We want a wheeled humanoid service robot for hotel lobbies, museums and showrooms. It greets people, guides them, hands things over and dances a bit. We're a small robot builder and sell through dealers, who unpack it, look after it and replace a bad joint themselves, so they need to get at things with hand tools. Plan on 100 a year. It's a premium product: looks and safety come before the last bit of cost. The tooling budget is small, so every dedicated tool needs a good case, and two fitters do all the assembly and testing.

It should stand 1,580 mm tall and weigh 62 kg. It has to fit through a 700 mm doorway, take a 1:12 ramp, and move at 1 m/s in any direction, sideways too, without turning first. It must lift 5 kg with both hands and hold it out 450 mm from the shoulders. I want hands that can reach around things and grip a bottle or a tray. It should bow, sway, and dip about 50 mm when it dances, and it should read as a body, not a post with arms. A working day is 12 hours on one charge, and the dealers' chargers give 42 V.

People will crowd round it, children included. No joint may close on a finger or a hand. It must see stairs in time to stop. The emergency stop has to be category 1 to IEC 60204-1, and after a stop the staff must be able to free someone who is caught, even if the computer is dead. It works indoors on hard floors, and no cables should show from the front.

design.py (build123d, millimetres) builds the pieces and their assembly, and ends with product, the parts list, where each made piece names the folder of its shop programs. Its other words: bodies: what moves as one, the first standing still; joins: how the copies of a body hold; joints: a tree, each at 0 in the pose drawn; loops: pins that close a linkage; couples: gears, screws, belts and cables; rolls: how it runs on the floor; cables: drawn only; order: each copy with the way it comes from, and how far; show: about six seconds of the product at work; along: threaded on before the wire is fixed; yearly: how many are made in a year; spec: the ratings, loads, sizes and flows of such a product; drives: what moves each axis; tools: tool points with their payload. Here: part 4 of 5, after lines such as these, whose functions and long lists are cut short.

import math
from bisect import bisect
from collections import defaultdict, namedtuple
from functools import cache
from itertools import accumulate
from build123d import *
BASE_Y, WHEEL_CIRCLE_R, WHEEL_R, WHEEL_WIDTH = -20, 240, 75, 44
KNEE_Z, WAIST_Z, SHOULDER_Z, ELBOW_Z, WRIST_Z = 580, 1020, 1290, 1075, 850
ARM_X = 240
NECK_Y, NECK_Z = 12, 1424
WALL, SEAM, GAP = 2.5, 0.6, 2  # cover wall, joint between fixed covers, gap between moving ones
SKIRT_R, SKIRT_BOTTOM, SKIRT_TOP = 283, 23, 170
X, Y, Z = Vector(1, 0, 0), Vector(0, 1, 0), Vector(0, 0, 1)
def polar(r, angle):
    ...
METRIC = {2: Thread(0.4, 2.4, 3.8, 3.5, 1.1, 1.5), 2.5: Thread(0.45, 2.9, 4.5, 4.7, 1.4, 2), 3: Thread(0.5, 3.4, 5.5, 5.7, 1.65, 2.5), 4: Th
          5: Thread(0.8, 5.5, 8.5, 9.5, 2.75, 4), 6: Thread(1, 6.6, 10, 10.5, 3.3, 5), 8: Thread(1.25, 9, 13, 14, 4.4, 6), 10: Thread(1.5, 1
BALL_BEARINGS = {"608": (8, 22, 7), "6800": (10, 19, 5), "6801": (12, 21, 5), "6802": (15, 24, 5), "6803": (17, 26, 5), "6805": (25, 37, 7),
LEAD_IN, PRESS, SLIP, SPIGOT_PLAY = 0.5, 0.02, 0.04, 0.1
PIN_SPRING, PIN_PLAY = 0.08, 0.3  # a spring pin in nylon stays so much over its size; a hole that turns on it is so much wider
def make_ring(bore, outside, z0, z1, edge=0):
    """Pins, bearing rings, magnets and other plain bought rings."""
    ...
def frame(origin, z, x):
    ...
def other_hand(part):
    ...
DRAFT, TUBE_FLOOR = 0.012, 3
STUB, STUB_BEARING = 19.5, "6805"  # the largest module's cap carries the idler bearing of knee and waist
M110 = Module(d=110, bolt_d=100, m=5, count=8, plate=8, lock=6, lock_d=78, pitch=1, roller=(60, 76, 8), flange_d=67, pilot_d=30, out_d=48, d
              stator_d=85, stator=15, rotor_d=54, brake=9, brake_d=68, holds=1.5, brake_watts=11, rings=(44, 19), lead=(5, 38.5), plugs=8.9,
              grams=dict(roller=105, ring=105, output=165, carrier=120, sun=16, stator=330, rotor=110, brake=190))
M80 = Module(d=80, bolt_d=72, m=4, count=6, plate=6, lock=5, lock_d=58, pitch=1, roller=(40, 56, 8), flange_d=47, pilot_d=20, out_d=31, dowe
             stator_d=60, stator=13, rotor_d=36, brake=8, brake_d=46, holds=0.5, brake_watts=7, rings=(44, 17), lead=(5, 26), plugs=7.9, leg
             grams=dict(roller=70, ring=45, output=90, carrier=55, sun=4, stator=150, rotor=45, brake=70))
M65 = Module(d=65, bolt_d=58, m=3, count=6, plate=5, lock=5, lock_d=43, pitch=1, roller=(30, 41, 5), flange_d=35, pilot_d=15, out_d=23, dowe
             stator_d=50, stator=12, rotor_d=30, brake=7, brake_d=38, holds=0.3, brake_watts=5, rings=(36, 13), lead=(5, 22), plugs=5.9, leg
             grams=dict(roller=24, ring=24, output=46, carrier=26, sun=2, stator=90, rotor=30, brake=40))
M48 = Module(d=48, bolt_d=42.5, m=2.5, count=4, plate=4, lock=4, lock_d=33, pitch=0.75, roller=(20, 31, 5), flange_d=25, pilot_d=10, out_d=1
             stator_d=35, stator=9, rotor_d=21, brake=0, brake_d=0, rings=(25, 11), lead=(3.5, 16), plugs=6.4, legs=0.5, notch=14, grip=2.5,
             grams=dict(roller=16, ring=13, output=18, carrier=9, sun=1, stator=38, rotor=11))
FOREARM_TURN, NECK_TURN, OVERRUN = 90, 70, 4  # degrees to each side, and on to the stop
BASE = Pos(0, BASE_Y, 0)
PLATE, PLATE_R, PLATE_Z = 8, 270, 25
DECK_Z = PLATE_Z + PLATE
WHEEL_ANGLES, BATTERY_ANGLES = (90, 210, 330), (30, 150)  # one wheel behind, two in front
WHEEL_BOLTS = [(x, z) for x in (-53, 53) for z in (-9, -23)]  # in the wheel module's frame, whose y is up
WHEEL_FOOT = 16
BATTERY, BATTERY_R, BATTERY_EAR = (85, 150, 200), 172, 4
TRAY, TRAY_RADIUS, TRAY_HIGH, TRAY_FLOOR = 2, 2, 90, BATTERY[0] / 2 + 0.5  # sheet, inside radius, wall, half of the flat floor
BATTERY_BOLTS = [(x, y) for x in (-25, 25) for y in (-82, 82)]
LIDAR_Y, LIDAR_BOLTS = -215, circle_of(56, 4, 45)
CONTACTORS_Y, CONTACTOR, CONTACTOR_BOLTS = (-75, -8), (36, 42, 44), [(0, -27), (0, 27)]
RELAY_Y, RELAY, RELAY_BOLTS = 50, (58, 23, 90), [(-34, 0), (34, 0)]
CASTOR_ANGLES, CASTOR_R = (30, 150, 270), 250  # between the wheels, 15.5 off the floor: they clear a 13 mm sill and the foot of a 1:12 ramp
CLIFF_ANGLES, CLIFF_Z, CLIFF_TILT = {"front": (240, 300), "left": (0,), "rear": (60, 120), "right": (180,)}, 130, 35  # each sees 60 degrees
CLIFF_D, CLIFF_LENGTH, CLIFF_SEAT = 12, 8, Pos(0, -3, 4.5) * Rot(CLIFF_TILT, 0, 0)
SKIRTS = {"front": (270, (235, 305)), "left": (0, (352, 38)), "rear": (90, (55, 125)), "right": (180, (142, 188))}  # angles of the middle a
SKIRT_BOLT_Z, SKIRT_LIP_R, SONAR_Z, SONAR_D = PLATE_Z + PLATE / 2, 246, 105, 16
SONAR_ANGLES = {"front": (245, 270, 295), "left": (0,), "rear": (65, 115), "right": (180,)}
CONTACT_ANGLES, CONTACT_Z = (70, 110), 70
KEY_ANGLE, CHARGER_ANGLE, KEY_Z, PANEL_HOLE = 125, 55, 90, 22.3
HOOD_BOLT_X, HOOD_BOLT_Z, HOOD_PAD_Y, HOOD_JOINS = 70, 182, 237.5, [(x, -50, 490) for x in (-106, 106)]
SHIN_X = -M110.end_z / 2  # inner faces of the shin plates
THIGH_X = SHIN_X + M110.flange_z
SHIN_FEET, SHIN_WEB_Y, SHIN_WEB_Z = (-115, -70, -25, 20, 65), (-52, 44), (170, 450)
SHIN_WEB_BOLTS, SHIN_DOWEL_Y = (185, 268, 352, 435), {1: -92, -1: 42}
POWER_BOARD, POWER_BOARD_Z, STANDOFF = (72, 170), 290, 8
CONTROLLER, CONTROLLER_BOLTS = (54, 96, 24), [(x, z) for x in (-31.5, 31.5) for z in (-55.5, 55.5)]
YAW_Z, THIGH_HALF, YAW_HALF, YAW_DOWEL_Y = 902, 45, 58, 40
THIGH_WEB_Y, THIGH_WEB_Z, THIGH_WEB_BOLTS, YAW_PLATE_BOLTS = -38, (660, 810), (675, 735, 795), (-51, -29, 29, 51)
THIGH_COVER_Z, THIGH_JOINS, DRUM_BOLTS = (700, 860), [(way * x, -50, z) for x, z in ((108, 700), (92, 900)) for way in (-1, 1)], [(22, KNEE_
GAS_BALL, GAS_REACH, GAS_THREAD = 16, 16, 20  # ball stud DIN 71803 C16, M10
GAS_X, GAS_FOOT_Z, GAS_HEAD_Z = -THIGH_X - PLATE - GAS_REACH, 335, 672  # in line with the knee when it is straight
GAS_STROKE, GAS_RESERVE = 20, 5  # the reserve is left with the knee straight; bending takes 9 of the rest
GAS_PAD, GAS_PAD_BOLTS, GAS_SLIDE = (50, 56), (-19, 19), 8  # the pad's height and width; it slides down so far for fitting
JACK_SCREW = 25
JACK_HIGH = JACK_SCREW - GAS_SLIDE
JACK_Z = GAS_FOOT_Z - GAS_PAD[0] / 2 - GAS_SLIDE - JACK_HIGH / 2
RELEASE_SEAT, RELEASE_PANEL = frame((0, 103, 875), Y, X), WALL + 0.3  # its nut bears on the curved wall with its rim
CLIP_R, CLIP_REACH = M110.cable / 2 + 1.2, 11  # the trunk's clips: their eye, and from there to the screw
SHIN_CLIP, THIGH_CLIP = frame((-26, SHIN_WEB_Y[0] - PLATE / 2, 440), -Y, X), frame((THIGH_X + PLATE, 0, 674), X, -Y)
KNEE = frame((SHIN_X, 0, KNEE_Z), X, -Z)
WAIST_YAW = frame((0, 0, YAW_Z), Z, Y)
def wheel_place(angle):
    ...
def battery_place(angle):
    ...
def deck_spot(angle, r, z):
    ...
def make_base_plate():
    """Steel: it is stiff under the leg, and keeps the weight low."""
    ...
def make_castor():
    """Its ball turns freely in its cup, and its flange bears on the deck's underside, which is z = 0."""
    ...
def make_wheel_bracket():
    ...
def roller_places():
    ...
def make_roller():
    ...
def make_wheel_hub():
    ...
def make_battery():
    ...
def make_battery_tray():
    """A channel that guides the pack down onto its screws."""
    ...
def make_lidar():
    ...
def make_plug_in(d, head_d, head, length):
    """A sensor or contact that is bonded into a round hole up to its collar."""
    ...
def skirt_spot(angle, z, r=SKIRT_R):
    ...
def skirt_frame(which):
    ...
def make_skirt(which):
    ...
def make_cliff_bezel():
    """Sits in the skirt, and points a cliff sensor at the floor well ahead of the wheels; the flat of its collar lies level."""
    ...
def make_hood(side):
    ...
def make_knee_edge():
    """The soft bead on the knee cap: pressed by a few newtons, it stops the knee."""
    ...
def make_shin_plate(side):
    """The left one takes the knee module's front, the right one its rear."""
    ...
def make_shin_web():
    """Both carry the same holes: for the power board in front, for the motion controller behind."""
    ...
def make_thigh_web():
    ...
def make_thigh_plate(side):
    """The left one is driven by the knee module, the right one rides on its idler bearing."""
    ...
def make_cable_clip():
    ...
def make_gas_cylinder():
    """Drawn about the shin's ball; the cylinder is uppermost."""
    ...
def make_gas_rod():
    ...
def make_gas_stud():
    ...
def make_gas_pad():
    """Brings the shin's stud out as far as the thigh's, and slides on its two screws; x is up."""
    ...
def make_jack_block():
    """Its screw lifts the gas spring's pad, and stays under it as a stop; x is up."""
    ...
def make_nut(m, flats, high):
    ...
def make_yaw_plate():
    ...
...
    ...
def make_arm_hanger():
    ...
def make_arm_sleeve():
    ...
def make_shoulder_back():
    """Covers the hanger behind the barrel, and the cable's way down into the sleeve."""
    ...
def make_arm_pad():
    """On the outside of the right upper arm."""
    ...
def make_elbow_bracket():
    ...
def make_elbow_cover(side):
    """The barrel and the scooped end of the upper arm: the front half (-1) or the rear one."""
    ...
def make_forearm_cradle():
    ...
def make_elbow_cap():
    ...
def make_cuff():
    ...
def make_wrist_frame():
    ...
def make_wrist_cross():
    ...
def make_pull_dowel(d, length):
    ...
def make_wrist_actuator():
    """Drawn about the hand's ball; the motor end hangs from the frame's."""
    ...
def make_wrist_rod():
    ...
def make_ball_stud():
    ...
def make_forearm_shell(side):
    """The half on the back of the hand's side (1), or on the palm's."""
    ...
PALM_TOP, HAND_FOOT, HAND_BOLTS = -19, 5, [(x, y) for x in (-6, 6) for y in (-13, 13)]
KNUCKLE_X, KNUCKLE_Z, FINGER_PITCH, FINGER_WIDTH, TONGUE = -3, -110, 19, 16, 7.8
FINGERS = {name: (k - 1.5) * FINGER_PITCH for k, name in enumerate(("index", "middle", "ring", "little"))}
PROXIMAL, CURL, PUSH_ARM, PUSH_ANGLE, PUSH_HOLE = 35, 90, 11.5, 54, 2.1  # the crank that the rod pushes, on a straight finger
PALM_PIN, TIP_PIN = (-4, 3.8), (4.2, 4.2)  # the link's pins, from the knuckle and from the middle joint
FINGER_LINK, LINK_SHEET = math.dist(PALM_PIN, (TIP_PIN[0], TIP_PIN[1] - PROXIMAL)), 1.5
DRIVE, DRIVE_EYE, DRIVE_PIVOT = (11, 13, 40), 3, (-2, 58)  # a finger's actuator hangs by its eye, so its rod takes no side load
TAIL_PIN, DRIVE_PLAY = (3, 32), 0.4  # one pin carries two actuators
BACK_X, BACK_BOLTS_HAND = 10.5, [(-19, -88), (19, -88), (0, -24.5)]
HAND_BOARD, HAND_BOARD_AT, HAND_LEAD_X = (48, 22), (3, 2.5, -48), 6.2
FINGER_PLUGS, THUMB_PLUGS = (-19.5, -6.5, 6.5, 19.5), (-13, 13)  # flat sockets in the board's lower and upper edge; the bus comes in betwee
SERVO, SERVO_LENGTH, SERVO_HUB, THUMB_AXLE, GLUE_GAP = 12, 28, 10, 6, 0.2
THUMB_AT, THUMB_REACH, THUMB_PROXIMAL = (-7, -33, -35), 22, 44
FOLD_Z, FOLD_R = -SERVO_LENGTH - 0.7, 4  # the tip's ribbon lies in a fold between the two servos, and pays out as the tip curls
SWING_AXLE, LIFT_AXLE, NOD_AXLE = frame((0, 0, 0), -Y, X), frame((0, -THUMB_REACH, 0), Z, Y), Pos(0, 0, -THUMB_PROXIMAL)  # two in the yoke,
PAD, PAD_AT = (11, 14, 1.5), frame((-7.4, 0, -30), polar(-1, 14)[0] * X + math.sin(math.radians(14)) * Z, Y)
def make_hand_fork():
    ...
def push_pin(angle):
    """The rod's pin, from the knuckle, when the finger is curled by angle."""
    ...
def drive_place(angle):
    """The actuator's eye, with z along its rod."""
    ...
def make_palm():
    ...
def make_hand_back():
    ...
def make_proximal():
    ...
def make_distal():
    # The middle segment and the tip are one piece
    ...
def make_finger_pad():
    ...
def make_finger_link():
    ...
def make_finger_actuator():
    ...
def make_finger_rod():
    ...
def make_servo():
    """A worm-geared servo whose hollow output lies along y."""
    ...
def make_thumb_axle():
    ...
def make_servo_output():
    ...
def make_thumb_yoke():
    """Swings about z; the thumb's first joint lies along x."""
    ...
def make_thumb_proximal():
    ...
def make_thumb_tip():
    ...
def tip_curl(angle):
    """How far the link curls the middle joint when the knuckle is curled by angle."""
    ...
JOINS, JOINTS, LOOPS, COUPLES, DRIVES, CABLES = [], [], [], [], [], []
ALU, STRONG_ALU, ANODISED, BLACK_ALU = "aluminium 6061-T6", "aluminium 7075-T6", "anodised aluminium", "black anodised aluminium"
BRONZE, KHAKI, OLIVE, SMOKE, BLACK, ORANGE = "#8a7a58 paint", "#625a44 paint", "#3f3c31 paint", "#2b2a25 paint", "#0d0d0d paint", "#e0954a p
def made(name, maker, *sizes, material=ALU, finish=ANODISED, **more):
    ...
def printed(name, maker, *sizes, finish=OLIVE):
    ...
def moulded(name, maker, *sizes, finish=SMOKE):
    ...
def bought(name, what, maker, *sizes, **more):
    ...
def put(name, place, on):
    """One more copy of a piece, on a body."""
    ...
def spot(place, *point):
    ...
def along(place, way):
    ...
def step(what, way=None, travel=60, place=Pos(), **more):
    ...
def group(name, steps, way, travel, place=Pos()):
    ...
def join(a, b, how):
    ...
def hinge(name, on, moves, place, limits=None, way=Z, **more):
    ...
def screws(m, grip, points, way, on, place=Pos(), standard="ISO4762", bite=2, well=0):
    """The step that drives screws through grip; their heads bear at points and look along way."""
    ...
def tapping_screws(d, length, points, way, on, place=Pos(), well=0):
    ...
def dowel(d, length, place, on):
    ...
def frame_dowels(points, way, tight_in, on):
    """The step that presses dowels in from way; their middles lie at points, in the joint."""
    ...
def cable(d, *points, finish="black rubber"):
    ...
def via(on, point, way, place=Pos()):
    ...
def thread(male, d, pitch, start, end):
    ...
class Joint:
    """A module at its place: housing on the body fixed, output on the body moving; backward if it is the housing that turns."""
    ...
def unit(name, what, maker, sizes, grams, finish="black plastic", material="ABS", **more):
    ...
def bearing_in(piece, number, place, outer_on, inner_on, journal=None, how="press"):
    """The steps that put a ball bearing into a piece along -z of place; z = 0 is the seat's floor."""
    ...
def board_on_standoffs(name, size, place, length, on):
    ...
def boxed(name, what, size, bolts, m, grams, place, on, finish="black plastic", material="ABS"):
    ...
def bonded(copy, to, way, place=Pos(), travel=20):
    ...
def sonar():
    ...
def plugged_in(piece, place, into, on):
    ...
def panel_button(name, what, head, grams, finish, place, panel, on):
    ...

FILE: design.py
def build_deck():
    plate = put(made("Base plate", make_base_plate, material="mild steel S235", finish="black paint"), Pos(), "base")
    castor = unit("Tip castor", "flanged ball transfer unit, 15 mm ball, 24 mm body, 500 N", make_castor, [], 40, "zinc steel", "steel")
    lidar = unit("Lidar", "scanning lidar 12 V 4 W, 25 m", make_lidar, [], 190, threads=[thread(False, 3, 0.5, (*p, 0), (*p, 9)) for p in LIDAR_BOLTS])
    steps = [step(plate), *(bonded(put(castor, deck_spot(a, CASTOR_R, PLATE_Z), "base"), plate, -Z) for a in CASTOR_ANGLES),
             frame_dowels([(side * (SHIN_X + PLATE / 2), y, DECK_Z) for side, y in SHIN_DOWEL_Y.items()], Z, plate, "base"),
             step(put(lidar, Pos(0, LIDAR_Y, DECK_Z), "base"), Z), screws(3, PLATE, [(x, LIDAR_Y + y, PLATE_Z) for x, y in LIDAR_BOLTS], -Z, "base", standard="ISO7380")]
    for y in CONTACTORS_Y:
        steps += boxed("Contactor", "DC contactor 60 A with mirror contact, 12 V coil", CONTACTOR, CONTACTOR_BOLTS, 4, 150, Pos(0, y, DECK_Z), "base")
    return steps + boxed("Safety relay", "two-channel safety relay 12 V 2 W, contacts delayed by 1.5 s", RELAY, RELAY_BOLTS, 4, 160, Pos(0, RELAY_Y, DECK_Z), "base", "yellow plastic")


def build_base():
    steps, wheels = [], []
    for angle, name in zip(WHEEL_ANGLES, ("rear wheel", "right wheel", "left wheel")):
        at, what = wheel_place(angle), "double-row omni wheel 150 mm, 600 N"
        drive = Joint(name, M80, at, "base", name, 16, None, 6, 12, 900)
        tyres = [put(unit("Wheel hub", what, make_wheel_hub, [], 780, "aluminium", "aluminium"), at, name),
                 *(put(unit("Wheel roller", what, make_roller, [], 16, "dark grey plastic", "polyurethane"), at * place, name) for place in roller_places())]
        bracket = put(made("Wheel bracket", make_wheel_bracket), at, "base")
        steps += group(f"{name} drive", [step(bracket), *drive.comes(-Z), drive.front_screws(), step(tyres, Z, 30, at), drive.output_screws(8)], Z, 150)
        steps.append(screws(6, WHEEL_FOOT, [(x, DECK_Z + WHEEL_FOOT - WHEEL_R, z) for x, z in WHEEL_BOLTS], Y, "base", at, bite=1.4))
        wheels.append(drive)
    for angle in BATTERY_ANGLES:
        at = battery_place(angle)
        pack = unit("Battery", "lithium-ion pack 10S4P 21700, 36 V (42 V full) 20 Ah 720 Wh, with protection board, fuse, thermistor, CAN gauge and switch input", make_battery, [], 4500, "#27406b plastic")
        steps += [step(put(made("Battery tray", make_battery_tray, material="steel DC01", finish="black paint"), at, "base"), Z), step(put(pack, at * Pos(0, 0, TRAY), "base"), Z, TRAY_HIGH + 10),
                  screws(5, TRAY + BATTERY_EAR, [(*p, TRAY + BATTERY_EAR) for p in BATTERY_BOLTS], Z, "base", at, bite=1.6)]
    return steps, wheels


def fit_gas_spring():
    """With the knee straight and the pad down it goes on and off without load, even 2 mm long; the jack screw then squeezes it by its reserve. At 30 degrees it takes 41 of the knee's worst 127 N m."""
    what, at = f"gas spring 22/10, 1200 N, {GAS_HEAD_Z - GAS_FOOT_Z + GAS_RESERVE} mm extended, {GAS_STROKE} mm stroke, with M10 ball studs", Pos(GAS_X, 0, GAS_FOOT_Z)
    parts = [put(unit("Gas spring cylinder", what, make_gas_cylinder, [], 290, "black paint", "steel"), at, "gas cylinder"), put(unit("Gas spring rod", what, make_gas_rod, [], 105, "chrome", "steel"), at, "gas rod")]
    stud = unit("Gas spring stud", what, make_gas_stud, [], 38, "zinc steel", "steel", threads=[thread(True, 10, 1.5, (0, 0, -GAS_REACH), (0, 0, -GAS_REACH - GAS_THREAD))])
    parts += [put(stud, frame((GAS_X, 0, z), -X, Y), on) for z, on in ((GAS_FOOT_Z, "base"), (GAS_HEAD_Z, "thigh"))]
    pad = put(made("Gas spring pad", make_gas_pad, material=STRONG_ALU), frame((-SHIN_X - PLATE, 0, GAS_FOOT_Z), -X, Z), "base")
    block = put(made("Jack block", make_jack_block, material=STRONG_ALU), frame((-SHIN_X - PLATE, 0, JACK_Z), -X, Z), "base")
    nut = put(bought("Nut M10", "ISO4032 M10", make_nut, 10, 16, 8.4, finish="zinc steel"), frame((-THIGH_X, 0, GAS_HEAD_Z), X, Y), "thigh")
    hinge("gas spring foot", "base", "gas rod", at, None, X)
    JOINTS.append({"name": "gas spring", "type": "slide", "on": "gas rod", "moves": "gas cylinder", "at": spot(at, 0, 0, 145), "axis": [0, 0, 1], "range": [GAS_RESERVE - GAS_STROKE, GAS_RESERVE]})
    LOOPS.append({"between": ["gas cylinder", "thigh"], "at": [GAS_X, 0, GAS_HEAD_Z], "axis": [1, 0, 0]})
    bolts = lambda z: screws(6, THIGH_X - SHIN_X, [(-THIGH_X - PLATE, y, z) for y in GAS_PAD_BOLTS], -X, "base", standard="ISO7380", bite=1.4)
    return [step(block, -X, 20), bolts(JACK_Z), step(pad, -X, 20), bolts(GAS_FOOT_Z), step(parts, -X, 30), step(nut, X, 20),
            screws(6, JACK_SCREW, [(-PLATE - (SHIN_X + THIGH_X) / 2, 0, JACK_Z - JACK_HIGH / 2)], -Z, "base", bite=0)]


def build_leg():
    knee = Joint("knee", M110, KNEE, "base", "thigh", 100, (0, 30), 90, 140, 30, sense=-1, closed=False)
    yaw = Joint("waist yaw", M110, WAIST_YAW, "thigh", "pelvis", 50, (-60, 60), 45, 70, 90)  # the large size for its bearing, which takes the waist's bending moment
    shins = {side: put(made(f"Shin plate {name}", make_shin_plate, side), Pos(), "base") for side, name in ((1, "left"), (-1, "right"))}
    webs = [put(made("Shin web", make_shin_web), Pos(0, y, 0), "base") for y in SHIN_WEB_Y]
    web_screws = lambda side: screws(5, PLATE, [(side * (SHIN_X + PLATE), y, z) for y in SHIN_WEB_Y for z in SHIN_WEB_BOLTS], side * X, "base")
    steps = group("shin", [step(shins[1]), *knee.comes(-Z), knee.front_screws(), step(webs, -X), web_screws(1), step(shins[-1], -X), knee.rear_screws(PLATE), web_screws(-1),
                           *board_on_standoffs("Power board", POWER_BOARD, frame((0, SHIN_WEB_Y[0] - PLATE / 2, POWER_BOARD_Z), -Y, X), STANDOFF, "base"),
                           *boxed("Motion controller", "motion and safety controller with inertial unit, 12 V 6 W, 4 x CAN", CONTROLLER, CONTROLLER_BOLTS, 3, 180,
                                  frame((0, SHIN_WEB_Y[1] + PLATE / 2, POWER_BOARD_Z), Y, -X), "base", BLACK_ALU, "aluminium")], Z, 250)
    steps.append(screws(5, PLATE, [(side * (SHIN_X + PLATE / 2), y, PLATE_Z) for side in (-1, 1) for y in SHIN_FEET], -Z, "base", standard="ISO7380"))
    running_gear, wheels = build_base()  # only now: until here the light deck lies on its side for the screws in its underside
    thighs = {side: put(made(f"Thigh plate {name}", make_thigh_plate, side), Pos(), "thigh") for side, name in ((1, "left"), (-1, "right"))}
    top, x = put(made("Yaw plate", make_yaw_plate), Pos(), "thigh"), THIGH_X + PLATE / 2
    web_screws = lambda side: screws(5, PLATE, [(side * (THIGH_X + PLATE), THIGH_WEB_Y, z) for z in THIGH_WEB_BOLTS], side * X, "thigh")
    top_screws = lambda side: [frame_dowels([(side * x, side * YAW_DOWEL_Y, YAW_Z)], Z, top, "thigh"), screws(5, PLATE, [(side * x, y, YAW_Z + PLATE) for y in YAW_PLATE_BOLTS], Z, "thigh", standard="ISO7380")]
    idler = bearing_in(thighs[-1], STUB_BEARING, frame((-THIGH_X - BALL_BEARINGS[STUB_BEARING][2], 0, KNEE_Z), X, Y), "thigh", "base", knee.cap)
    steps += [*running_gear, step(thighs[1], X), knee.output_screws(PLATE), step(put(made("Thigh web", make_thigh_web), Pos(0, THIGH_WEB_Y, 0), "thigh"), -X), web_screws(1),
              *group("yaw plate", [step(top), *yaw.comes(-Z), yaw.front_screws()], -X, 130), *top_screws(1), *group("right thigh plate", idler, -X, 30), web_screws(-1), *top_screws(-1)]
    for at, on in ((SHIN_CLIP, "base"), (THIGH_CLIP, "thigh")):
        steps += [step(put(unit("Cable clip", f"nylon P-clip {M110.cable} mm", make_cable_clip, [], 0.5, material="PA6"), at, on), Z, 15, at), screws(3, 2, [(CLIP_REACH, 0, 2)], Z, on, at)]
    return [*steps, *fit_gas_spring()], wheels, knee, yaw

def build_waist(yaw):
    pitch = Joint("waist pitch", M110, WAIST_PITCH, "cross", "pelvis", 100, (-15, 40), 90, 140, 60, closed=False, backward=True)
    pitch.steps.append(screws(M110.m, M110.cap, [(*p, M110.end_z) for p in M110.bolts], -Z, "cross", WAIST_PITCH, "ISO7380"))
    hinge("waist roll", "cross", "torso", frame((0, 0, WAIST_Z), Y, X), (-20, 20))
    roll = Joint("roll crank", M110, WAIST_ROLL, "torso", "crank", 50, None, 75, 120, 60, closed=False, drives="waist roll")
    cross, leg = put(made("Waist cross", make_waist_cross, material=STRONG_ALU), Pos(), "cross"), put(made("Fork leg", make_fork_leg), Pos(), "pelvis")
    idler = bearing_in(leg, STUB_BEARING, frame((-THIGH_X - BALL_BEARINGS[STUB_BEARING][2], 0, WAIST_Z), X, Y), "pelvis", "cross", pitch.cap)
    fork = put(made("Waist fork", make_waist_fork, material=STRONG_ALU), Pos(), "pelvis")
    saddle, what = put(printed("Plug saddle", make_plug_saddle, finish="black plastic"), Pos(), "pelvis"), "keyed latching in-line connector, 2 x 20 A and 6 signal contacts, 60 V"
    plugs = [put(unit(name, what, make_trunk_plug, [half], 3, material="PA6"), TRUNK_PLUG_AT, "pelvis") for half, name in enumerate(("Trunk socket", "Trunk plug"))]
    join(plugs[1], saddle, "snap")
    steps = [*group("fork", [step(fork), frame_dowels([(-THIGH_X, y, FORK_FOOT_Z + FORK_FOOT / 2) for y in FORK_DOWELS], -X, fork, "pelvis")], Z, 60), yaw.output_screws(FORK_FOOT),
             step(saddle, Z, 30), screws(3, SADDLE_FOOT, [(*SADDLE_BOLT, FORK_FOOT_Z + FORK_FOOT + SADDLE_FOOT)], Z, "pelvis"),
             *group("cross", [step(cross), *pitch.comes(-Z, 100), pitch.front_screws()], -X, 120), pitch.output_screws(PLATE), step(plugs, -Y, 40),
             *group("fork leg", idler, -X, 30), screws(5, PLATE, [(-THIGH_X - PLATE, y, FORK_FOOT_Z + FORK_FOOT / 2) for y in FORK_BOLTS], -X, "pelvis", standard="ISO7380")]

    plates = {side: put(made(f"Torso plate {name}", make_torso_plate, side), Pos(), "torso") for side, name in ((-1, "front"), (1, "rear"))}
    seats = {side: bearing_in(plates[side], ROLL_BEARING, frame((0, side * (TORSO_Y + BALL_BEARINGS[ROLL_BEARING][2]), WAIST_Z), -side * Y, X), "torso", "cross", cross) for side in plates}
    crank = put(made("Roll crank", make_roll_crank, material=STRONG_ALU), WAIST_ROLL, "crank")
    bush_at = frame((TRUNK_HOLE[0], TORSO_Y + PLATE, TRUNK_HOLE[1]), Y, X)
    join(bush := put(unit("Cable bush", "nylon cable bush for a 14 mm hole", make_cable_bush, [], 0.5, material="PA6"), bush_at, "torso"), plates[1], "press")
    steps += group("rear plate", [*seats[1], step(bush, Y, 15), *roll.comes(Z), roll.rear_screws(PLATE), step(crank, Z, 20, WAIST_ROLL), roll.output_screws(PLATE)], Y, 40)

    pins, width = {on: Vector(x, CRANK_FACE_Y, WAIST_Z + z) for on, (x, z) in (("crank", CRANK_PIN), ("cross", ROLL_PIN))}, BALL_BEARINGS[LINK_BEARING][2]
    link = put(made("Roll link", make_roll_link, material=STRONG_ALU), frame(pins["crank"] - Y, -Y, pins["cross"] - pins["crank"]), "roll link")
    shim = unit("Shim 8x12x1", "DIN 988 shim ring 8 x 12 x 1", make_ring, [8.05, 12, 0, 1], 0.5, "steel", "steel")
    shims = lambda depth: step([put(shim, frame(p - depth * Y, -Y, X), on) for on, p in pins.items()], -Y, 10)
    eyes = [bearing_in(link, LINK_BEARING, frame(p - Y, -Y, X), "roll link", on, how="glue") for on, p in pins.items()]
    steps += [shims(0), *group("roll link", [*eyes[0], eyes[1][1]], -Y, 20), shims(1 + width), *(screws(8, width + 2, [p - (width + 2) * Y], -Y, on, bite=1.1 if on == "crank" else 2) for on, p in pins.items())]
    hinge("roll link", "crank", "roll link", frame(pins["crank"] - 4.5 * Y, Y, X))
    LOOPS.append({"between": ["roll link", "cross"], "at": list(pins["cross"] - 4.5 * Y), "axis": [0, 1, 0]})

    shoulders = {side: Joint(f"{name} shoulder pitch", M80, shoulder_pitch(side), "torso", f"{name} shoulder", 64, (-60, 170), 25, 50, 120, sense=-side, closed=False) for side, name in SIDES.items()}
    neck = Joint("neck yaw", M48, NECK_YAW, "torso", "neck", 36, (-NECK_TURN, NECK_TURN), 3, 7, 120, closed=False)
    for side, joint in shoulders.items():
        plate = put(made("Side plate", make_side_plate), Rot(0, 0, 90 - 90 * side), "torso")
        dowels = [frame_dowels([(side * (TORSO_X + PLATE / 2), way * TORSO_Y, z) for z in SIDE_DOWELS_Z], way * Y, plate, "torso") for way in (-1, 1)]
        steps += group(f"{SIDES[side]} side plate", [step(plate), *dowels, *joint.comes(Z), joint.rear_screws(PLATE)], -Y, 40)
    steps += group("neck deck", [step(put(made("Neck deck", make_neck_deck), Pos(), "torso")), *neck.comes(Z), neck.rear_screws(PLATE), neck.stop_screws()], Z, 120)
    outer = TORSO_Y + PLATE
    frame_screws = lambda side: [screws(5, PLATE, [(way * (TORSO_X + PLATE / 2), side * outer, z) for way in (-1, 1) for z in SIDE_BOLTS_Z], side * Y, "torso", standard="ISO7380"),
                                 screws(4, PLATE, [(x, side * outer, NECK_DECK_Z + PLATE / 2) for x in NECK_DECK_BOLTS], side * Y, "torso", standard="ISO7380")]
    steps += [*frame_screws(1), *group("front plate", seats[-1], -Y, 30), *frame_screws(-1),
              *boxed("Computer", "embedded computer with 5G and Wi-Fi radio, fan and audio amplifier, 12 V 30 W", COMPUTER, COMPUTER_BOLTS, 3, 330, frame((0, -outer, COMPUTER_Z), -Y, X), "torso", BLACK_ALU, "aluminium"),
              *boxed("Chest camera", "depth camera module, USB 5 V 2 W", (24, 22, 14), CAMERA_BOLTS, 3, 14, frame((0, -outer, CAMERA_Z), -Y, X), "torso"),
              *boxed("Loudspeaker", "boxed loudspeaker 4 ohm 5 W", (42, 32, 14), SPEAKER_BOLTS, 3, 40, frame((0, outer, SPEAKER_Z), Y, -X), "torso"),
              *board_on_standoffs("Hub board", HUB_BOARD, frame((0, outer, HUB_Z), Y, -X), HUB_STANDOFF, "torso")]
    return steps, pitch, roll, shoulders, neck


def dress_torso():
    outer, steps = TORSO_Y + PLATE, []
    for side, name in SIDES.items():
        steps += [step(put(printed(f"Waist liner {name}", make_waist_liner, side, finish=SMOKE), Pos(), "pelvis"), side * X, 100),
                  screws(3, 4, [(side * (THIGH_X + PLATE + 4), *p) for p in LINER_BOLTS], side * X, "pelvis")]
    front, rear = (put(printed(f"Waist cover {name}", make_waist_cover, side, finish=SMOKE), Pos(), "torso") for side, name in ((-1, "front"), (1, "rear")))
    steps += [tapping_screws(2.2, 9.5, [(3, *LINER_JOIN)], X, "pelvis", well=30),
              step(front, -Y, 100), plugged_in(sonar(), WAIST_SONAR, front, "torso"), screws(3, 4, [(x, PLATE / 2 - outer, BALL_LUG_Z - 4) for x in BALL_BOLTS], -Z, "torso", bite=1.4, well=50),
              step(rear, Y, 100), screws(3, 4, [(x, outer + 4, z) for x, z in TONGUE_BOLTS], Y, "torso")]
    for side, flank, rib in ((1, make_flank, make_shoulder_rib), (-1, make_right_flank, make_right_rib)):
        shell = put(moulded(f"Flank {SIDES[side]}", flank, finish=BRONZE), Pos(), "torso")
        steps += group(f"{SIDES[side]} flank", [step(shell), bonded(put(printed(f"Shoulder rib {SIDES[side]}", rib, finish=BLACK), Pos(), "torso"), shell, Z, travel=80),
                                                bonded(put(printed(f"Collar wing {SIDES[side]}", make_collar_wing, side), Pos(), "torso"), shell, Z)], side * X, 160)
    steps += [screws(4, FLANK_TAB, [(way * SHELL_BOLT_X, side * tab_faces(SHELL_BOLT_X)[1], z) for way in (-1, 1) for z in zs], side * Y, "torso", standard="ISO7380") for side, zs in SHELL_BOLTS_Z.items()]
    breast, back = put(printed("Breastplate", make_breastplate, finish=SMOKE), Pos(), "torso"), put(printed("Back plate", make_back_plate, finish=SMOKE), Pos(), "torso")
    steps += [step(put(printed("Collar", make_collar), Pos(), "torso"), Z, 160), screws(3, 4, [(way * COLLAR_POST_X, NECK_Y, NECK_DECK_Z + PLATE + 4) for way in (-1, 1)], Z, "torso"),
              *group("breastplate", [step(breast), bonded(put(made("Chest window", make_chest_window, material="resin", finish="#101012 plastic"), Pos(), "torso"), breast, -Y),
                                     bonded(put(unit("Chest glass", "coated optical window 22 x 2", make_ring, [0, LENS[0], 0, LENS[1], 0.2], 1.9, "clear", "glass"), LENS_SEAT, "torso"), breast, Z, LENS_SEAT),
                                     bonded(put(printed("Chest trim", make_u_trim, finish=ORANGE), Pos(), "torso"), breast, -Y),
                                     *panel_button("Power button", "illuminated push button 22 mm, 24 V 1 A", [(19, 0), (19, 2.5, 1), (16, 3), (15.5, 2), (15, 3.2), (0, 3.6)], 22, "#b39b88 plastic", BUTTON_SEAT, 6, "torso")], -Y, 80),
              tapping_screws(2.9, 13, [(way * BREAST_BOLT_X, -tab_faces(BREAST_BOLT_X)[0], z) for way in (-1, 1) for z in SHELL_BOLTS_Z[-1]], Y, "torso"),
              *group("back plate", [step(back), *panel_button("Stop button", "latching emergency stop button 22 mm, two break contacts 24 V 3 A", [(14.5, 0), (14.5, 7), (9, 8), (9, 13), (19, 13), (19, 20, 4), (0, 23)], 40, "red plastic", STOP_SEAT, 4, "torso")], Y, 80),
              screws(4, 4, [(x, outer + 4, z) for x, z in BACK_BOLTS], Y, "torso", standard="ISO7380")]
    return steps


def build_neck(yaw):
    post = put(made("Neck post", make_neck_post, material=STRONG_ALU), Pos(), "neck")
    steps = [*group("neck post", [step(post), yaw.stop_dowels(NECK_TURN, post)], Z, 100), yaw.output_screws(NECK_FOOT)]
    for side, name in ((-1, "front"), (1, "rear")):
        steps += [step(put(printed(f"Neck cover {name}", make_neck_cover, side, finish="#b9b4aa paint"), Pos(), "neck"), side * Y, 50),
                  screws(3, 3, [(NECK_COVER_X, NECK_Y + side * 12, z) for z in NECK_COVER_Z], side * Y, "neck", bite=1.6, well=20)]
    return steps


def build_head(yaw):
    pitch = Joint("neck pitch", M48, NECK_PITCH, "neck", "neck yoke", 36, (-30, 30), 3, 7, 120)
    roll = Joint("neck roll", M48, NECK_ROLL, "head", "neck yoke", 36, (-20, 20), 3, 7, 120, backward=True)
    carrier, visor = put(printed("Face carrier", make_face_carrier, finish="black plastic"), Pos(), "head"), put(made("Visor", make_visor, material="resin", finish="#1b1a17 plastic"), Pos(), "head")
    skull, rear = put(printed("Skull", make_skull), Pos(), "head"), HEAD_PLATE_Y + M48.plate
    fittings = [bonded(put(unit(name, what, make_block, [size, 2], grams), frame(at, way, X), "head"), carrier, way) for name, what, size, grams, at, way in (
        ("Face display", "colour display 2.8 inch, 5 V 1 W", (72, 52, 4), 32, (0, CARRIER_Y - 3, 1468), -Y), ("Head camera", "stereo depth and colour camera, USB 5 V 3 W", EYES, 24, (0, EYES_Y, EYES_Z), -Y),
        ("Microphone array", "four-microphone array, USB 5 V", (52, 14, 5), 7, (0, -20, 1516), Z), ("Head hub", "four-port USB 3 hub, 5 V", HEAD_HUB, 6, (0, CARRIER_Y, HEAD_HUB_Z), Y))]
    glass = put(unit("Eye glass", "coated optical window 58 x 18 x 1", make_block, [EYE_GLASS, 2], 2.6, "clear", "glass"), frame((0, EYE_GLASS_Y, EYES_Z), Y, X), "head")
    ears = [bonded(put(printed("Ear", make_ear, finish=BRONZE), frame((side * 74, EAR_Y, EAR_Z), side * X, Y), "head"), skull, side * X) for side in SIDES]
    steps = [*pitch.comes(-Z), pitch.front_screws(),
             *group("head frame", [step(put(made("Head plate", make_head_plate), Pos(), "head")), *roll.comes(-Z), roll.front_screws(),
                                   step(put(made("Neck yoke", make_neck_yoke, material=STRONG_ALU), Pos(), "neck yoke"), -Y, 20), roll.output_screws(YOKE)], X, 12), pitch.output_screws(YOKE),
             *group("face", [step(carrier), *fittings, *group("visor", [step(visor), bonded(glass, visor, Y)], -Y, 80), tapping_screws(2.2, 9.5, [(x, CARRIER_Y, z) for x, z in FACE_BOLTS], Y, "head")], -Y, 120),
             tapping_screws(2.9, 13, [(x, rear, z) for x, z in CARRIER_POSTS], Y, "head"), *group("skull", [step(skull), *ears], Y, 200), screws(3, 4, [(x, rear + 4, z) for x, z in SKULL_BOLTS], Y, "head", bite=1.4)]
    cable(3, *yaw.through(), via("neck", (0, NECK_Y, 1330), Z), via("neck", (-20, NECK_Y, 1378), Vector(-0.2, 0, 1)), *pitch.notch(True))
    cable(3, *pitch.through(), via("neck yoke", (45, NECK_Y + 13, NECK_Z), Y), via("neck yoke", (44, 42, NECK_Z + 4), Y), via("head", (30, 82, NECK_Z + 30), Vector(-0.6, 0.7, 0.4)), via("head", (10.5, 97, NECK_Z + 37), -X), *roll.notch(True))
    hub_y, hub_z = CARRIER_Y + HEAD_HUB[2] / 2, HEAD_HUB_Z + HEAD_HUB[1] / 2
    cable(3, *run("torso", (-36, -TORSO_Y - PLATE - 13, COMPUTER_Z + COMPUTER[1] / 2), (-38, -84, 1266)), via("torso", (-38, -68, 1283), Y), via("torso", (-32, -20, 1283), Vector(0.2, 1, 0)), via("torso", (-27, 8, 1301), Z),
          via("neck", (-25, 8, 1335), Z), via("neck", (-27, 2, 1386), Z), via("head", (-31, -18, 1420), Vector(0, -1, 1)), via("head", (-31, -38, 1437), Vector(0, -1, 1)), via("head", (-HEAD_HUB[0] / 2, hub_y, HEAD_HUB_Z), X), finish="grey plastic")
    for x, y, z in ((-8, CARRIER_Y - 3, 1470), (8, EYES_Y, EYES_Z)):  # from the hub to display and camera
        cable(3, via("head", (x, hub_y + HEAD_HUB[2] / 2, HEAD_HUB_Z), Y), via("head", (x / 2, CARRIER_Y + 18, (HEAD_HUB_Z + z) / 2), Z), via("head", (0, CARRIER_Y + 4, z), -Y), via("head", (0, y, z), -Y), finish="grey plastic")
    for x in (14, 17):  # and to the microphones: supply and data
        cable(2, via("head", (x, hub_y, hub_z), Z), via("head", (x, -8, 1498), Vector(0, 1, 0.6)), via("head", (x, 9, 1511), Z), via("head", (x, 0, 1518.5), -Y), via("head", (x, -13, 1518.5), -Y), finish="grey plastic")
    return steps


def pivot(d, length, place, on, tight_in, springy=True):
    """The step that presses a pin in along -y of place, about its middle: a spring pin into nylon, a hardened dowel into steel."""
    at = place * frame((0, -length / 2, 0), Y, X)
    if springy:
        pin = put(unit(f"Spring pin {d}x{length}", f"coiled spring pin ISO 8750 {d} x {length}", make_ring, [0.55 * d, d + PIN_SPRING, 0, length, d / 12], 0.004 * d * d * length, "steel", "spring steel"), at, on)
    else:
        pin = put(unit(f"Hardened pin {d}x{length}", f"hardened dowel pin ISO 8734 {d} x {length}", make_ring, [0, d + PRESS / 2, 0, length, d / 10], 0.006 * d * d * length, "steel", "steel"), at, on)
    join(pin, tight_in, "press")
    return step(pin, Y, length + 1, place)


def build_finger(name, hand, palm, knuckle, angle):
    bend = tip_curl(angle)
    first = knuckle * Rot(0, angle, 0)
    second, pin = first * Pos(0, 0, -PROXIMAL) * Rot(0, bend, 0), knuckle * Pos(PALM_PIN[0], 0, PALM_PIN[1])
    reach = lambda curl: math.dist(DRIVE_PIVOT, push_pin(curl))
    tip_pin, eye = second * Pos(TIP_PIN[0], 0, TIP_PIN[1]), knuckle * drive_place(angle)
    push = eye * Pos(0, 0, -reach(angle))
    proximal, distal = put(printed("Finger proximal", make_proximal, finish=SMOKE), first, name), put(printed("Finger distal", make_distal, finish=SMOKE), second, f"{name} tip")
    across = Vector(along(knuckle, Y))
    link = put(made("Finger link", make_finger_link, material="stainless steel 304", finish="stainless steel"), frame(pin.position - across * LINK_SHEET / 2, across, tip_pin.position - pin.position), f"{name} link")
    pad = put(made("Finger pad", make_finger_pad, material="rubber NBR", finish="black rubber"), second * PAD_AT * Pos(0, 0, -0.5), f"{name} tip")
    what = "micro linear servo actuator 12 V 6 W with tail eye, 17 mm stroke, 200 N, self-locking"
    case = put(unit("Finger actuator", what, make_finger_actuator, [], 24, BLACK_ALU, "steel"), eye, f"{name} actuator")
    ram = put(unit("Finger actuator rod", what, make_finger_rod, [], 3, "stainless steel", "steel"), push, f"{name} rod")
    hinge(name, hand, name, knuckle, (-angle, CURL - angle), Y)
    hinge(f"{name} tip", name, f"{name} tip", second, None, Y)
    hinge(f"{name} link", hand, f"{name} link", pin, None, Y)
    hinge(f"{name} actuator", hand, f"{name} actuator", eye, None, Y)
    JOINTS.append({"name": f"{name} rod", "type": "slide", "on": f"{name} actuator", "moves": f"{name} rod", "at": spot(eye, 0, 0, 3 - DRIVE[2]), "axis": along(eye, -Z), "range": [reach(0) - reach(angle) - 0.3, reach(CURL) - reach(angle) + 0.3]})
    LOOPS.append({"between": [f"{name} link", f"{name} tip"], "at": spot(tip_pin, 0, 0, 0), "axis": list(across)})
    LOOPS.append({"between": [name, f"{name} rod"], "at": spot(push, 0, 0, 0), "axis": list(across)})
    DRIVES.append({"joint": name, "by": [case, ram], "rated": 1.2, "peak": 1.6, "speed": 150, "brake": True})
    tip = [step(distal), bonded(pad, distal, Z, second * PAD_AT, 5), step(link, Vector(along(second, X + Z)), 10), pivot(2, 8, tip_pin, f"{name} tip", distal),
           step(proximal, (pin.position - tip_pin.position).normalized(), 45), pivot(2.5, 16, second, name, proximal)]
    return [step([case, ram], X, 20, knuckle * drive_place(CURL)), *group(name, tip, -Z, 20, first), pivot(2, 8, pin, hand, palm), pivot(2.5, 16, knuckle, name, proximal), pivot(2, 16, push, f"{name} rod", ram, springy=False)]


def thumb_servo(name, place, hub_place, case_on, hub_on):
    what = "micro worm-gear servo 12 V 4 W with hollow output, 1.2 N m"
    case = put(unit("Thumb servo", what, make_servo, [], 20, BLACK_ALU, "steel"), place, case_on)
    hub = put(unit("Thumb servo output", what, make_servo_output, [], 2.5, "brass", "brass"), hub_place, hub_on)
    DRIVES.append({"joint": name, "by": [case, hub], "rated": 0.8, "peak": 1.2, "speed": 150, "brake": True})
    return case, hub


def thumb_axle(place, on, hub, fork):
    """Its flats carry the torque from the servo's output to the fork."""
    shaft = put(unit("Thumb axle", "square key steel DIN 6880 6 x 6 x 18", make_thumb_axle, [], 5, "steel", "steel"), place, on)
    join(shaft, hub, "press")
    return bonded(shaft, fork, Y, place)


def wrist_bushes(piece, wrist, axis, on):
    """The steps that press a plain bush into each ear, from between the ears."""
    bush = unit("Wrist bush", "PTFE-lined wrapped bush 4 x 5.5 x 3", make_ring, [WRIST_PIN + SLIP, WRIST_BUSH[0] + 2 * PRESS, 0, WRIST_BUSH[1], 0.2], 0.3, "bronze", "bronze")
    steps = [step(piece)]
    for way in (axis, -axis):
        join(copy := put(bush, wrist * Plane(way * EAR_IN, z_dir=way).location, on), piece, "press")
        steps.append(step(copy, -way, 6, wrist))
    return steps


def build_hand(side, wrist):
    name, (curls, (swing, lift, nod)) = SIDES[side], HAND_POSE[side]
    hand, own = f"{name} hand", lambda maker: maker if side > 0 else lambda: other_hand(maker())
    palm = put(printed(f"Palm {name}", own(make_palm), finish=SMOKE), wrist, hand)
    bx, by, bz = HAND_BOARD_AT
    board = put(made("Hand board", make_board, HAND_BOARD, [], material="FR4", finish="green"), wrist * frame((bx, side * by, bz), X, Y), hand)
    lead = lambda y, z, way: via(hand, (HAND_LEAD_X, side * y, z), Vector(way.X, side * way.Y, way.Z), wrist)
    steps, low, high = [step(palm)], bz - HAND_BOARD[1] / 2, bz + HAND_BOARD[1] / 2
    for (finger, y), angle, plug in list(zip(FINGERS.items(), curls, FINGER_PLUGS))[::side]:
        knuckle = wrist * Pos(KNUCKLE_X, side * y, KNUCKLE_Z)
        steps += build_finger(f"{name} {finger}", hand, palm, knuckle, angle)
        aside = side * max(-4, min(4, by + plug - y))
        cable(1.2, lead(by + plug, low, -Z), via(f"{name} {finger} actuator", (DRIVE[0] / 2 + 0.6, aside, -22), Vector(-0.2, 0, -1), knuckle * drive_place(angle)), finish="grey plastic")
    steps += [*(pivot(*TAIL_PIN, wrist * Pos(KNUCKLE_X + DRIVE_PIVOT[0], 0, KNUCKLE_Z + DRIVE_PIVOT[1]) * Rot(0, 0, turn) * Pos(0, FINGER_PITCH, 0), hand, palm) for turn in (0, 180)), bonded(board, palm, X, wrist)]

    x, y, z = THUMB_AT
    root = wrist * Pos(x, side * y, z) * Rot(0, 0, 90 - 90 * side)  # -y is the front
    yoke_at = root * Rot(0, 0, -side * swing)
    first = yoke_at * LIFT_AXLE * Rot(0, lift, 0)
    second, axles = first * NOD_AXLE * Rot(0, -nod, 0), [yoke_at * SWING_AXLE, yoke_at * LIFT_AXLE, first * NOD_AXLE]
    bodies = [hand, f"{name} thumb yoke", f"{name} thumb", f"{name} thumb tip"]
    servos = [thumb_servo(f"{name} thumb swing", root * SWING_AXLE, axles[0], *bodies[:2]), thumb_servo(f"{name} thumb", first, axles[1], bodies[2], bodies[1]), thumb_servo(f"{name} thumb tip", second, axles[2], bodies[3], bodies[2])]
    yoke, proximal, tip = (put(printed(piece, maker, finish=SMOKE), at, on) for piece, maker, at, on in (
        ("Thumb yoke", make_thumb_yoke, yoke_at, bodies[1]), ("Thumb proximal", make_thumb_proximal, first, bodies[2]), ("Thumb tip", make_thumb_tip, second, bodies[3])))
    for (case, _), piece in zip(servos, (palm, proximal, tip)):
        join(case, piece, "glue")
    hinge(f"{name} thumb swing", hand, bodies[1], root, (-swing, CURL - swing), -side * Z)
    hinge(f"{name} thumb", bodies[1], bodies[2], first, (lift - CURL, lift), -Y)
    hinge(f"{name} thumb tip", bodies[2], bodies[3], second, (-nod, CURL - nod), -Y)
    start = [lead(by + THUMB_PLUGS[0], high, Z), lead(by + THUMB_PLUGS[0] - 4.5, z + 2.5, -Y), lead(-25, z + 2.5, -Y)]
    loop = via(bodies[1], (side * 12, -THUMB_REACH - 12, 0), -Y, yoke_at)
    cable(1.2, lead(by + THUMB_PLUGS[1], high, Z), lead(by + THUMB_PLUGS[1] - 4, z + 2, -Y), lead(y + SERVO_LENGTH + 6.5, z + 2, -Y),
          via(hand, (HAND_LEAD_X - 4, side * (y + SERVO_LENGTH + 2.5), z + 2), -X, wrist), via(hand, (x, side * (y + SERVO_LENGTH + 0.6), z + 2), -X, wrist), finish="grey plastic")
    cable(M48.core, via(hand, (7, side * 21, -27), -Z, wrist), via(hand, (7.5, side * 17, -31), -side * Y, wrist), via(hand, (7.5, side * (by + 5), -31), -side * Y, wrist), lead(by, high, -Z))  # the cores of the arm's cable
    cable(1.2, *start, loop, via(bodies[2], (-11, 0, -3), Vector(0.3, 0, -1), first), via(bodies[2], (-SERVO / 2 - 0.7, 0, -11), -Z, first), via(bodies[2], (-SERVO / 2 - 0.7, 0, -SERVO_LENGTH), -Z, first), finish="grey plastic")
    fold = [(-5, FOLD_Z, X), (0, FOLD_Z, X), (FOLD_R, FOLD_Z - FOLD_R, -Z), (0, FOLD_Z - 2 * FOLD_R, -X), (-7, -THUMB_PROXIMAL, -Z)]
    cable(1.2, *(via(bodies[2], (u, 0, v), way, first) for u, v, way in fold), via(bodies[3], (-SERVO / 2 - 0.7, 0, -9), -Z, second), via(bodies[3], (-SERVO / 2 - 0.7, 0, -20), -Z, second), finish="grey plastic")
    thumb = [step(proximal), step(servos[1], Z, 35, first), *group(f"{name} thumb tip", [step(tip), step(servos[2], Z, 35, second)], -Z, 20, second), thumb_axle(axles[2], bodies[2], servos[2][1], proximal),
             step(yoke, Y, 20, yoke_at), thumb_axle(axles[1], bodies[1], servos[1][1], yoke)]
    steps += [step(servos[0], -Y, 35, root), *group(f"{name} thumb", thumb, -Y, 20, yoke_at), thumb_axle(axles[0], bodies[1], servos[0][1], yoke),
              step(put(printed(f"Hand back {name}", own(make_hand_back)), wrist, hand), X, 20, wrist), tapping_screws(2.2, 6.5, [(BACK_X + 1.5, side * y, z) for y, z in BACK_BOLTS_HAND], X, hand, wrist),
              *group(f"{name} hand fork", wrist_bushes(put(made("Hand fork", make_hand_fork, material=STRONG_ALU, finish=BLACK_ALU), wrist, hand), wrist, X, hand), Z, 20),
              tapping_screws(2.9, 13, [(*p, PALM_TOP + HAND_FOOT) for p in HAND_BOLTS], Z, hand, wrist)]
    return steps

def build_wrist(side, wrist):
    name = SIDES[side]
    forearm, cross_body, hand = f"{name} forearm", f"{name} wrist cross", f"{name} hand"
    cross = put(made("Wrist cross", make_wrist_cross, material="stainless steel 304", finish="stainless steel"), wrist, cross_body)
    pins = [dowel(WRIST_PIN, 8, wrist * frame((0, way * (EAR_OUT - 8), 0), way * Y, X), cross_body) for way in (1, -1)]
    # The long pin is drawn out by its thread; the short ones can then be driven through
    pins.append(put(unit("Pull dowel 4x20", "hardened dowel pin DIN 7979 4 m6 x 20 with extraction thread", make_pull_dowel, [WRIST_PIN + PRESS / 2, 20], 1.8, "steel", "steel"), wrist * frame((-10, 0, 0), X, Y), cross_body))
    for pin in pins:
        join(pin, cross, "press")
    hinge(f"{name} wrist pitch", forearm, cross_body, wrist, (-40, 40), Y)
    hinge(f"{name} wrist side", cross_body, hand, wrist, (-30, 30), -side * X)
    steps = [step(cross, -Z, 20), step(pins[0], Y, 12, wrist), step(pins[1], -Y, 12, wrist), *group(hand, build_hand(side, wrist), -Z, 30), step(pins[2], -X, 25, wrist)]
    what = "linear servo actuator 42 V 30 W with CAN driver and 8 mm ball links on hardened M5 studs, 24 mm stroke, 300 N, self-locking"
    for way, axis, other in ((1, "pitch", "side"), (-1, "side", "pitch")):
        at, case_body = wrist * Pos(ROD_X, way * ROD_Y, 0), f"{name} wrist actuator {'front' if way * side < 0 else 'rear'}"
        stud = unit("Ball stud", what, make_ball_stud, [], 3.5, "steel", "steel", threads=[thread(True, STUD_M, METRIC[STUD_M].pitch, (0, 0, LUG_HALF - ROD_Y), (0, 0, LUG_HALF - ROD_Y - STUD_THREAD))])
        parts = [put(unit("Wrist actuator", what, make_wrist_actuator, [], 48, BLACK_ALU, "steel"), at, case_body), put(unit("Wrist actuator rod", what, make_wrist_rod, [], 5, "stainless steel", "steel"), at, f"{case_body} rod"),
                 put(stud, at * frame((0, 0, ROD_LENGTH), way * Y, X), forearm), put(stud, at * frame((0, 0, 0), way * Y, X), hand)]
        JOINTS.append({"name": case_body, "type": "ball", "on": forearm, "moves": case_body, "at": spot(at, 0, 0, ROD_LENGTH), "axis": [0, 0, 1], "range": [-8, 8]})
        JOINTS.append({"name": f"{case_body} rod", "type": "slide", "on": case_body, "moves": f"{case_body} rod", "at": spot(at, 0, 0, 40), "axis": [0, 0, 1], "range": [-12, 12]})
        LOOPS.append({"type": "ball", "between": [f"{case_body} rod", hand], "at": spot(at, 0, 0, 0), "axis": along(at, Y)})
        DRIVES.append({"joint": f"{name} wrist {axis}", "by": parts[:2], "rated": 5, "peak": 7, "speed": 180, "brake": True, "with": f"{name} wrist {other}"})
        steps.append(step(parts, way * Y, 15, wrist))
        cable(1.5, via(forearm, (0, 0, FRAME_TOP - FRAME_FOOT), -Z, wrist), via(forearm, (1, way * 6, 92), Vector(0.2, way, -1.5), wrist), via(case_body, (ROD_X - 7, way * ROD_Y, 82), X, wrist), finish="grey plastic")
    shells = {way: put(printed(f"Forearm shell {part}", make_forearm_shell, way), wrist, forearm) for way, part in ((1, "outer"), (-1, "inner"))}
    return [*steps, step(shells[1], X, 50, wrist), step(shells[-1], -X, 50, wrist), tapping_screws(2.9, 19, [(WEB_X[0] - 3, 0, z) for z in SHELL_SCREWS_Z], -X, forearm, wrist, well=30)]


def build_arm(side, pitch):
    name, turn = SIDES[side], 90 - 90 * side
    centre = Pos(side * ARM_X, 0, SHOULDER_Z)
    ball, elbow_at, wrist = centre * Rot(0, turn, 0), Pos(side * ARM_X, 0, ELBOW_Z) * Rot(0, 0, turn), Pos(side * ARM_X, 0, WRIST_Z) * Rot(0, 0, turn)
    shoulder, upper, lower, cradle, forearm = (f"{name} {part}" for part in ("shoulder", "upper arm", "elbow link", "cradle", "forearm"))
    own = lambda maker: maker if side > 0 else lambda *sizes: other_hand(maker(*sizes))
    roll = Joint(f"{name} shoulder roll", M80, ball * SHOULDER_ROLL, shoulder, upper, 64, (-5, 120), 25, 50, 120, sense=-side)
    twist = Joint(f"{name} arm twist", M65, centre * ARM_TWIST, upper, lower, 50, (-90, 90), 12, 25, 150, sense=side, closed=False)
    elbow = Joint(f"{name} elbow", M65, elbow_at * ELBOW, lower, cradle, 50, (0, 120), 12, 25, 150, sense=-side)
    turning = Joint(f"{name} forearm twist", M48, elbow_at * FOREARM_TWIST, cradle, forearm, 36, (-FOREARM_TURN, FOREARM_TURN), 3, 7, 180, sense=side, closed=False)
    front = put(printed("Shoulder cover front", make_shoulder_cover, -1), ball, shoulder)
    cap = put(printed("Shoulder cap", make_shoulder_cap, finish=BRONZE), ball * frame((0, SHOULDER_FRONT, 0), -Y, X), shoulder)
    sleeve, foot_z = put(printed("Arm sleeve", make_arm_sleeve), centre, upper), HANGER_FOOT_Z + HANGER_FOOT / 2
    pad = [bonded(put(printed("Arm pad", make_arm_pad, finish=ORANGE), centre, upper), sleeve, -X)] if side < 0 else []
    wrist_frame = put(made("Wrist frame", make_wrist_frame, material=STRONG_ALU, finish=BLACK_ALU), wrist, forearm)
    steps = [step(put(made("Shoulder bracket", make_shoulder_bracket, material=STRONG_ALU), ball, shoulder), X, 60, ball), pitch.output_screws(PLATE), *roll.comes(-Z, 90), roll.front_screws(),
             *group(f"{name} shoulder front", [step(front), bonded(cap, front, -Y)], -Y, 90), step(put(printed("Shoulder cover rear", make_shoulder_cover, 1), ball, shoulder), Y, 50),
             tapping_screws(2.9, 19, [(x, SHOULDER_PLATE_Y + M80.plate + 2.5, z) for x, z in SHOULDER_BOLTS], Y, shoulder, ball),
             *group(f"{name} hanger", [step(put(made("Arm hanger", make_arm_hanger, material=STRONG_ALU), centre, upper)), *twist.comes(Z), twist.rear_screws(HANGER_FOOT)], Y, 20), roll.output_screws(PLATE),
             step(sleeve, -Z, 90), *(screws(3, 5, [(*polar(HANGER_R + 5, a), foot_z)], Vector(*polar(1, a)), upper, centre, "ISO7380") for a in SLEEVE_BOLTS), *pad,
             step(put(printed("Shoulder back", make_shoulder_back), centre, upper), Y, 40), screws(3, 4, [(x, HANGER_Y + PLATE + 4, z) for x, z in HOUSE_BOLTS], Y, upper, centre),
             step(put(made("Elbow bracket", make_elbow_bracket, material=STRONG_ALU), elbow_at, lower), -Z, 20), twist.output_screws(ELBOW_FOOT), *elbow.comes(-Z), elbow.front_screws(),
             *(step(put(printed(f"Elbow cover {part} {name}", own(make_elbow_cover), way), elbow_at, lower), way * Y, 60) for way, part in ((-1, "front"), (1, "rear"))),
             tapping_screws(2.9, 32, [(ELBOW_PLATE_X, side * 14, z) for z in ELBOW_BOLTS_Z], side * Y, lower, elbow_at),
             *group(cradle, [step(put(made("Forearm cradle", make_forearm_cradle, material=STRONG_ALU), elbow_at, cradle)), *turning.comes(Z), turning.rear_screws(CRADLE), turning.stop_screws(),
                             step(put(printed(f"Cuff {name}", own(make_cuff), finish=KHAKI), elbow_at, cradle), Z, 100),
                             screws(2.5, 3, [(CRADLE_X + CRADLE + 3, y, CUFF_BOLT_Z) for y in (-8, 8)], X, cradle, elbow_at, "ISO7380")], X, 20, elbow_at), elbow.output_screws(CRADLE),
             step(put(printed("Elbow cap", make_elbow_cap), elbow_at, cradle), X, 30, elbow_at), screws(2.5, 3, [(CRADLE_X + CRADLE + 3, *p) for p in CAP_BOLTS], X, cradle, elbow_at),
             *group(f"{name} wrist frame", [*wrist_bushes(wrist_frame, wrist, Y, forearm), turning.stop_dowels(FOREARM_TURN, wrist_frame)], -Z, 20),
             turning.output_screws(FRAME_FOOT), *build_wrist(side, wrist)]

    cable(4.5, *pitch.through(), via(shoulder, (-75, 0, 0), X, ball), via(shoulder, (-52, -14, 0), Vector(0.5, -1, 0), ball), sheath := via(shoulder, (-46.6, -32, 0), -Y, ball))
    cable(M80.core, sheath, via(shoulder, (-46.6, -38.4, 0), -Y, ball), *roll.notch(True))  # its cores, side by side
    cable(3.5, *roll.through(), via(upper, (0, 38, 0), Y, centre), via(upper, (0, 50, -12), -Z, centre), via(upper, (0, 46, -57), -Z, centre), *twist.notch(True))
    cable(3.5, *twist.through(), via(lower, (0, 0, 72), -Z, elbow_at), via(lower, (-19, 0, 52), Vector(-1, 0, -0.35), elbow_at), *elbow.notch(True))
    cable(3, *elbow.through(), via(cradle, (35, 0, 0), X, elbow_at), via(cradle, (45, 0, -11), -Z, elbow_at), via(cradle, (39, 0, -38), -Z, elbow_at), via(cradle, (39, 0, -46.5), -Z, elbow_at), *turning.notch(True))
    splice = via(forearm, (0, 0, FRAME_TOP - FRAME_FOOT), -Z, wrist)  # from here to the hand and to the wrist's two actuators
    cable(3, *turning.through(), splice)
    cable(3, splice, via(forearm, (-2, side * 30, 72), -Z, wrist), via(forearm, (-1, side * 19, 18), -Z, wrist),  # its bow is the wrist's slack
          via(f"{name} hand", (7, side * 21, PALM_TOP + 2), -Z, wrist), via(f"{name} hand", (7, side * 21, -27), -Z, wrist))
    return steps


def dress_leg():
    drum, outer = put(printed("Knee drum", make_knee_drum, finish=SMOKE), Pos(), "thigh"), THIGH_X + PLATE
    front = put(moulded("Thigh cover front", make_thigh_cover, -1), Pos(), "thigh")
    release = panel_button("Release button", "guarded hold-to-run push button 22 mm, one make contact 60 V 5 A", [(14.5, 0), (14.5, 6, 1), (11, 6), (11, 3), (0, 3)], 25, "yellow plastic", RELEASE_SEAT, RELEASE_PANEL, "thigh")
    half_screws = lambda joins, on: tapping_screws(3.5, 16, [(x, y + TUBE_FLOOR, z) for x, y, z in joins], Y, on, well=130)
    steps = [step(drum, Y, 100), *(screws(3, 3, [(side * (outer + 3), *p) for p in DRUM_BOLTS], side * X, "thigh") for side in SIDES),
             *group("thigh rear", [step(put(moulded("Thigh cover rear", make_thigh_cover, 1), Pos(), "thigh")), *release], Y, 200),
             screws(4, TUBE_FLOOR, [(side * (outer - PLATE / 2), THIGH_HALF + TUBE_FLOOR, z) for side in SIDES for z in THIGH_COVER_Z], Y, "thigh", standard="ISO7380"),
             *group("thigh front", [step(front), bonded(put(printed("Belt tab", make_belt_tab, finish=ORANGE), Pos(), "thigh"), front, -Y)], -Y, 150), half_screws(THIGH_JOINS, "thigh")]
    for which, (middle, angles) in SKIRTS.items():
        skirt = put(moulded(f"Skirt {which}", make_skirt, which), skirt_frame(which), "base")
        contact = unit("Charging contact", "docking contact 12 mm, 60 V 10 A", make_plug_in, [12 - 0.1, 16, 3, 11], 14, "brass", "brass")
        own = [*(plugged_in(sonar(), skirt_spot(a, SONAR_Z), skirt, "base") for a in SONAR_ANGLES[which]), *(plugged_in(contact, skirt_spot(a, CONTACT_Z), skirt, "base") for a in CONTACT_ANGLES if which == "rear")]
        for at in (skirt_spot(a, CLIFF_Z) for a in CLIFF_ANGLES[which]):
            bezel = put(printed("Cliff bezel", make_cliff_bezel, finish=BLACK), at, "base")
            cliff = unit("Cliff sensor", "time-of-flight range sensor 12 mm, 8 x 8 zones over 60 degrees, 3.5 m, 5 V", make_plug_in, [CLIFF_D, CLIFF_D + 2, 1.5, CLIFF_LENGTH], 3)
            own += [bonded(bezel, skirt, Z, at), plugged_in(cliff, at * CLIFF_SEAT, bezel, "base")]
        if which == "rear":
            panel = SKIRT_R - math.sqrt((SKIRT_R - WALL) ** 2 - 13.6 ** 2)  # the nuts bear on the curved wall with their rims
            own += [*panel_button("Main switch", "key switch 22 mm, two poles, 60 V 1 A", [(14.5, 0), (14.5, 4, 1), (8, 5), (8, 8, 1), (0, 8)], 35, "chrome", skirt_spot(KEY_ANGLE, KEY_Z), panel, "base"),
                    *panel_button("Charging socket", "charging socket 22 mm, two poles, 60 V 10 A", [(14.5, 0), (14.5, 3, 1), (8, 3), (8, -9), (0, -9)], 20, "black plastic", skirt_spot(CHARGER_ANGLE, KEY_Z), panel, "base")]
        steps += [*group(f"{which} skirt", [step(skirt), *own], Vector(*polar(1, middle)), 80), *(screws(4, WALL, [(0, 0, WALL)], Z, "base", skirt_spot(a, SKIRT_BOLT_Z, PLATE_R), "ISO7380") for a in angles)]
    hoods = {}
    for side, name in ((-1, "front"), (1, "rear")):
        hoods[side] = put(moulded(f"Hood {name}", make_hood, side, finish=KHAKI), Pos(), "base")
        steps += [step(hoods[side], side * Y, 300),
                  tapping_screws(3.5, 13, [(x, side * (HOOD_PAD_Y + TUBE_FLOOR), HOOD_BOLT_Z) for x in (-HOOD_BOLT_X, HOOD_BOLT_X)], side * Y, "base", BASE)]
    edge = unit("Knee safety edge", "self-adhesive pressure-sensitive safety edge 7 mm, ISO 13856-2, two wires with 8k2 end resistor", make_knee_edge, [], 18, "#b8703a plastic", "TPU")
    return [*steps, half_screws(HOOD_JOINS, "base"), bonded(put(edge, Pos(), "base"), hoods[-1], Vector(0, -1, 1).normalized(), travel=30)]


def run(on, *points):
    """A cable's points on one body, each heading from the one before toward the one after."""
    points = [Vector(p) for p in points]
    return [via(on, tuple(p), b - a) for a, p, b in zip([points[0], *points], points, [*points[1:], points[-1]])]
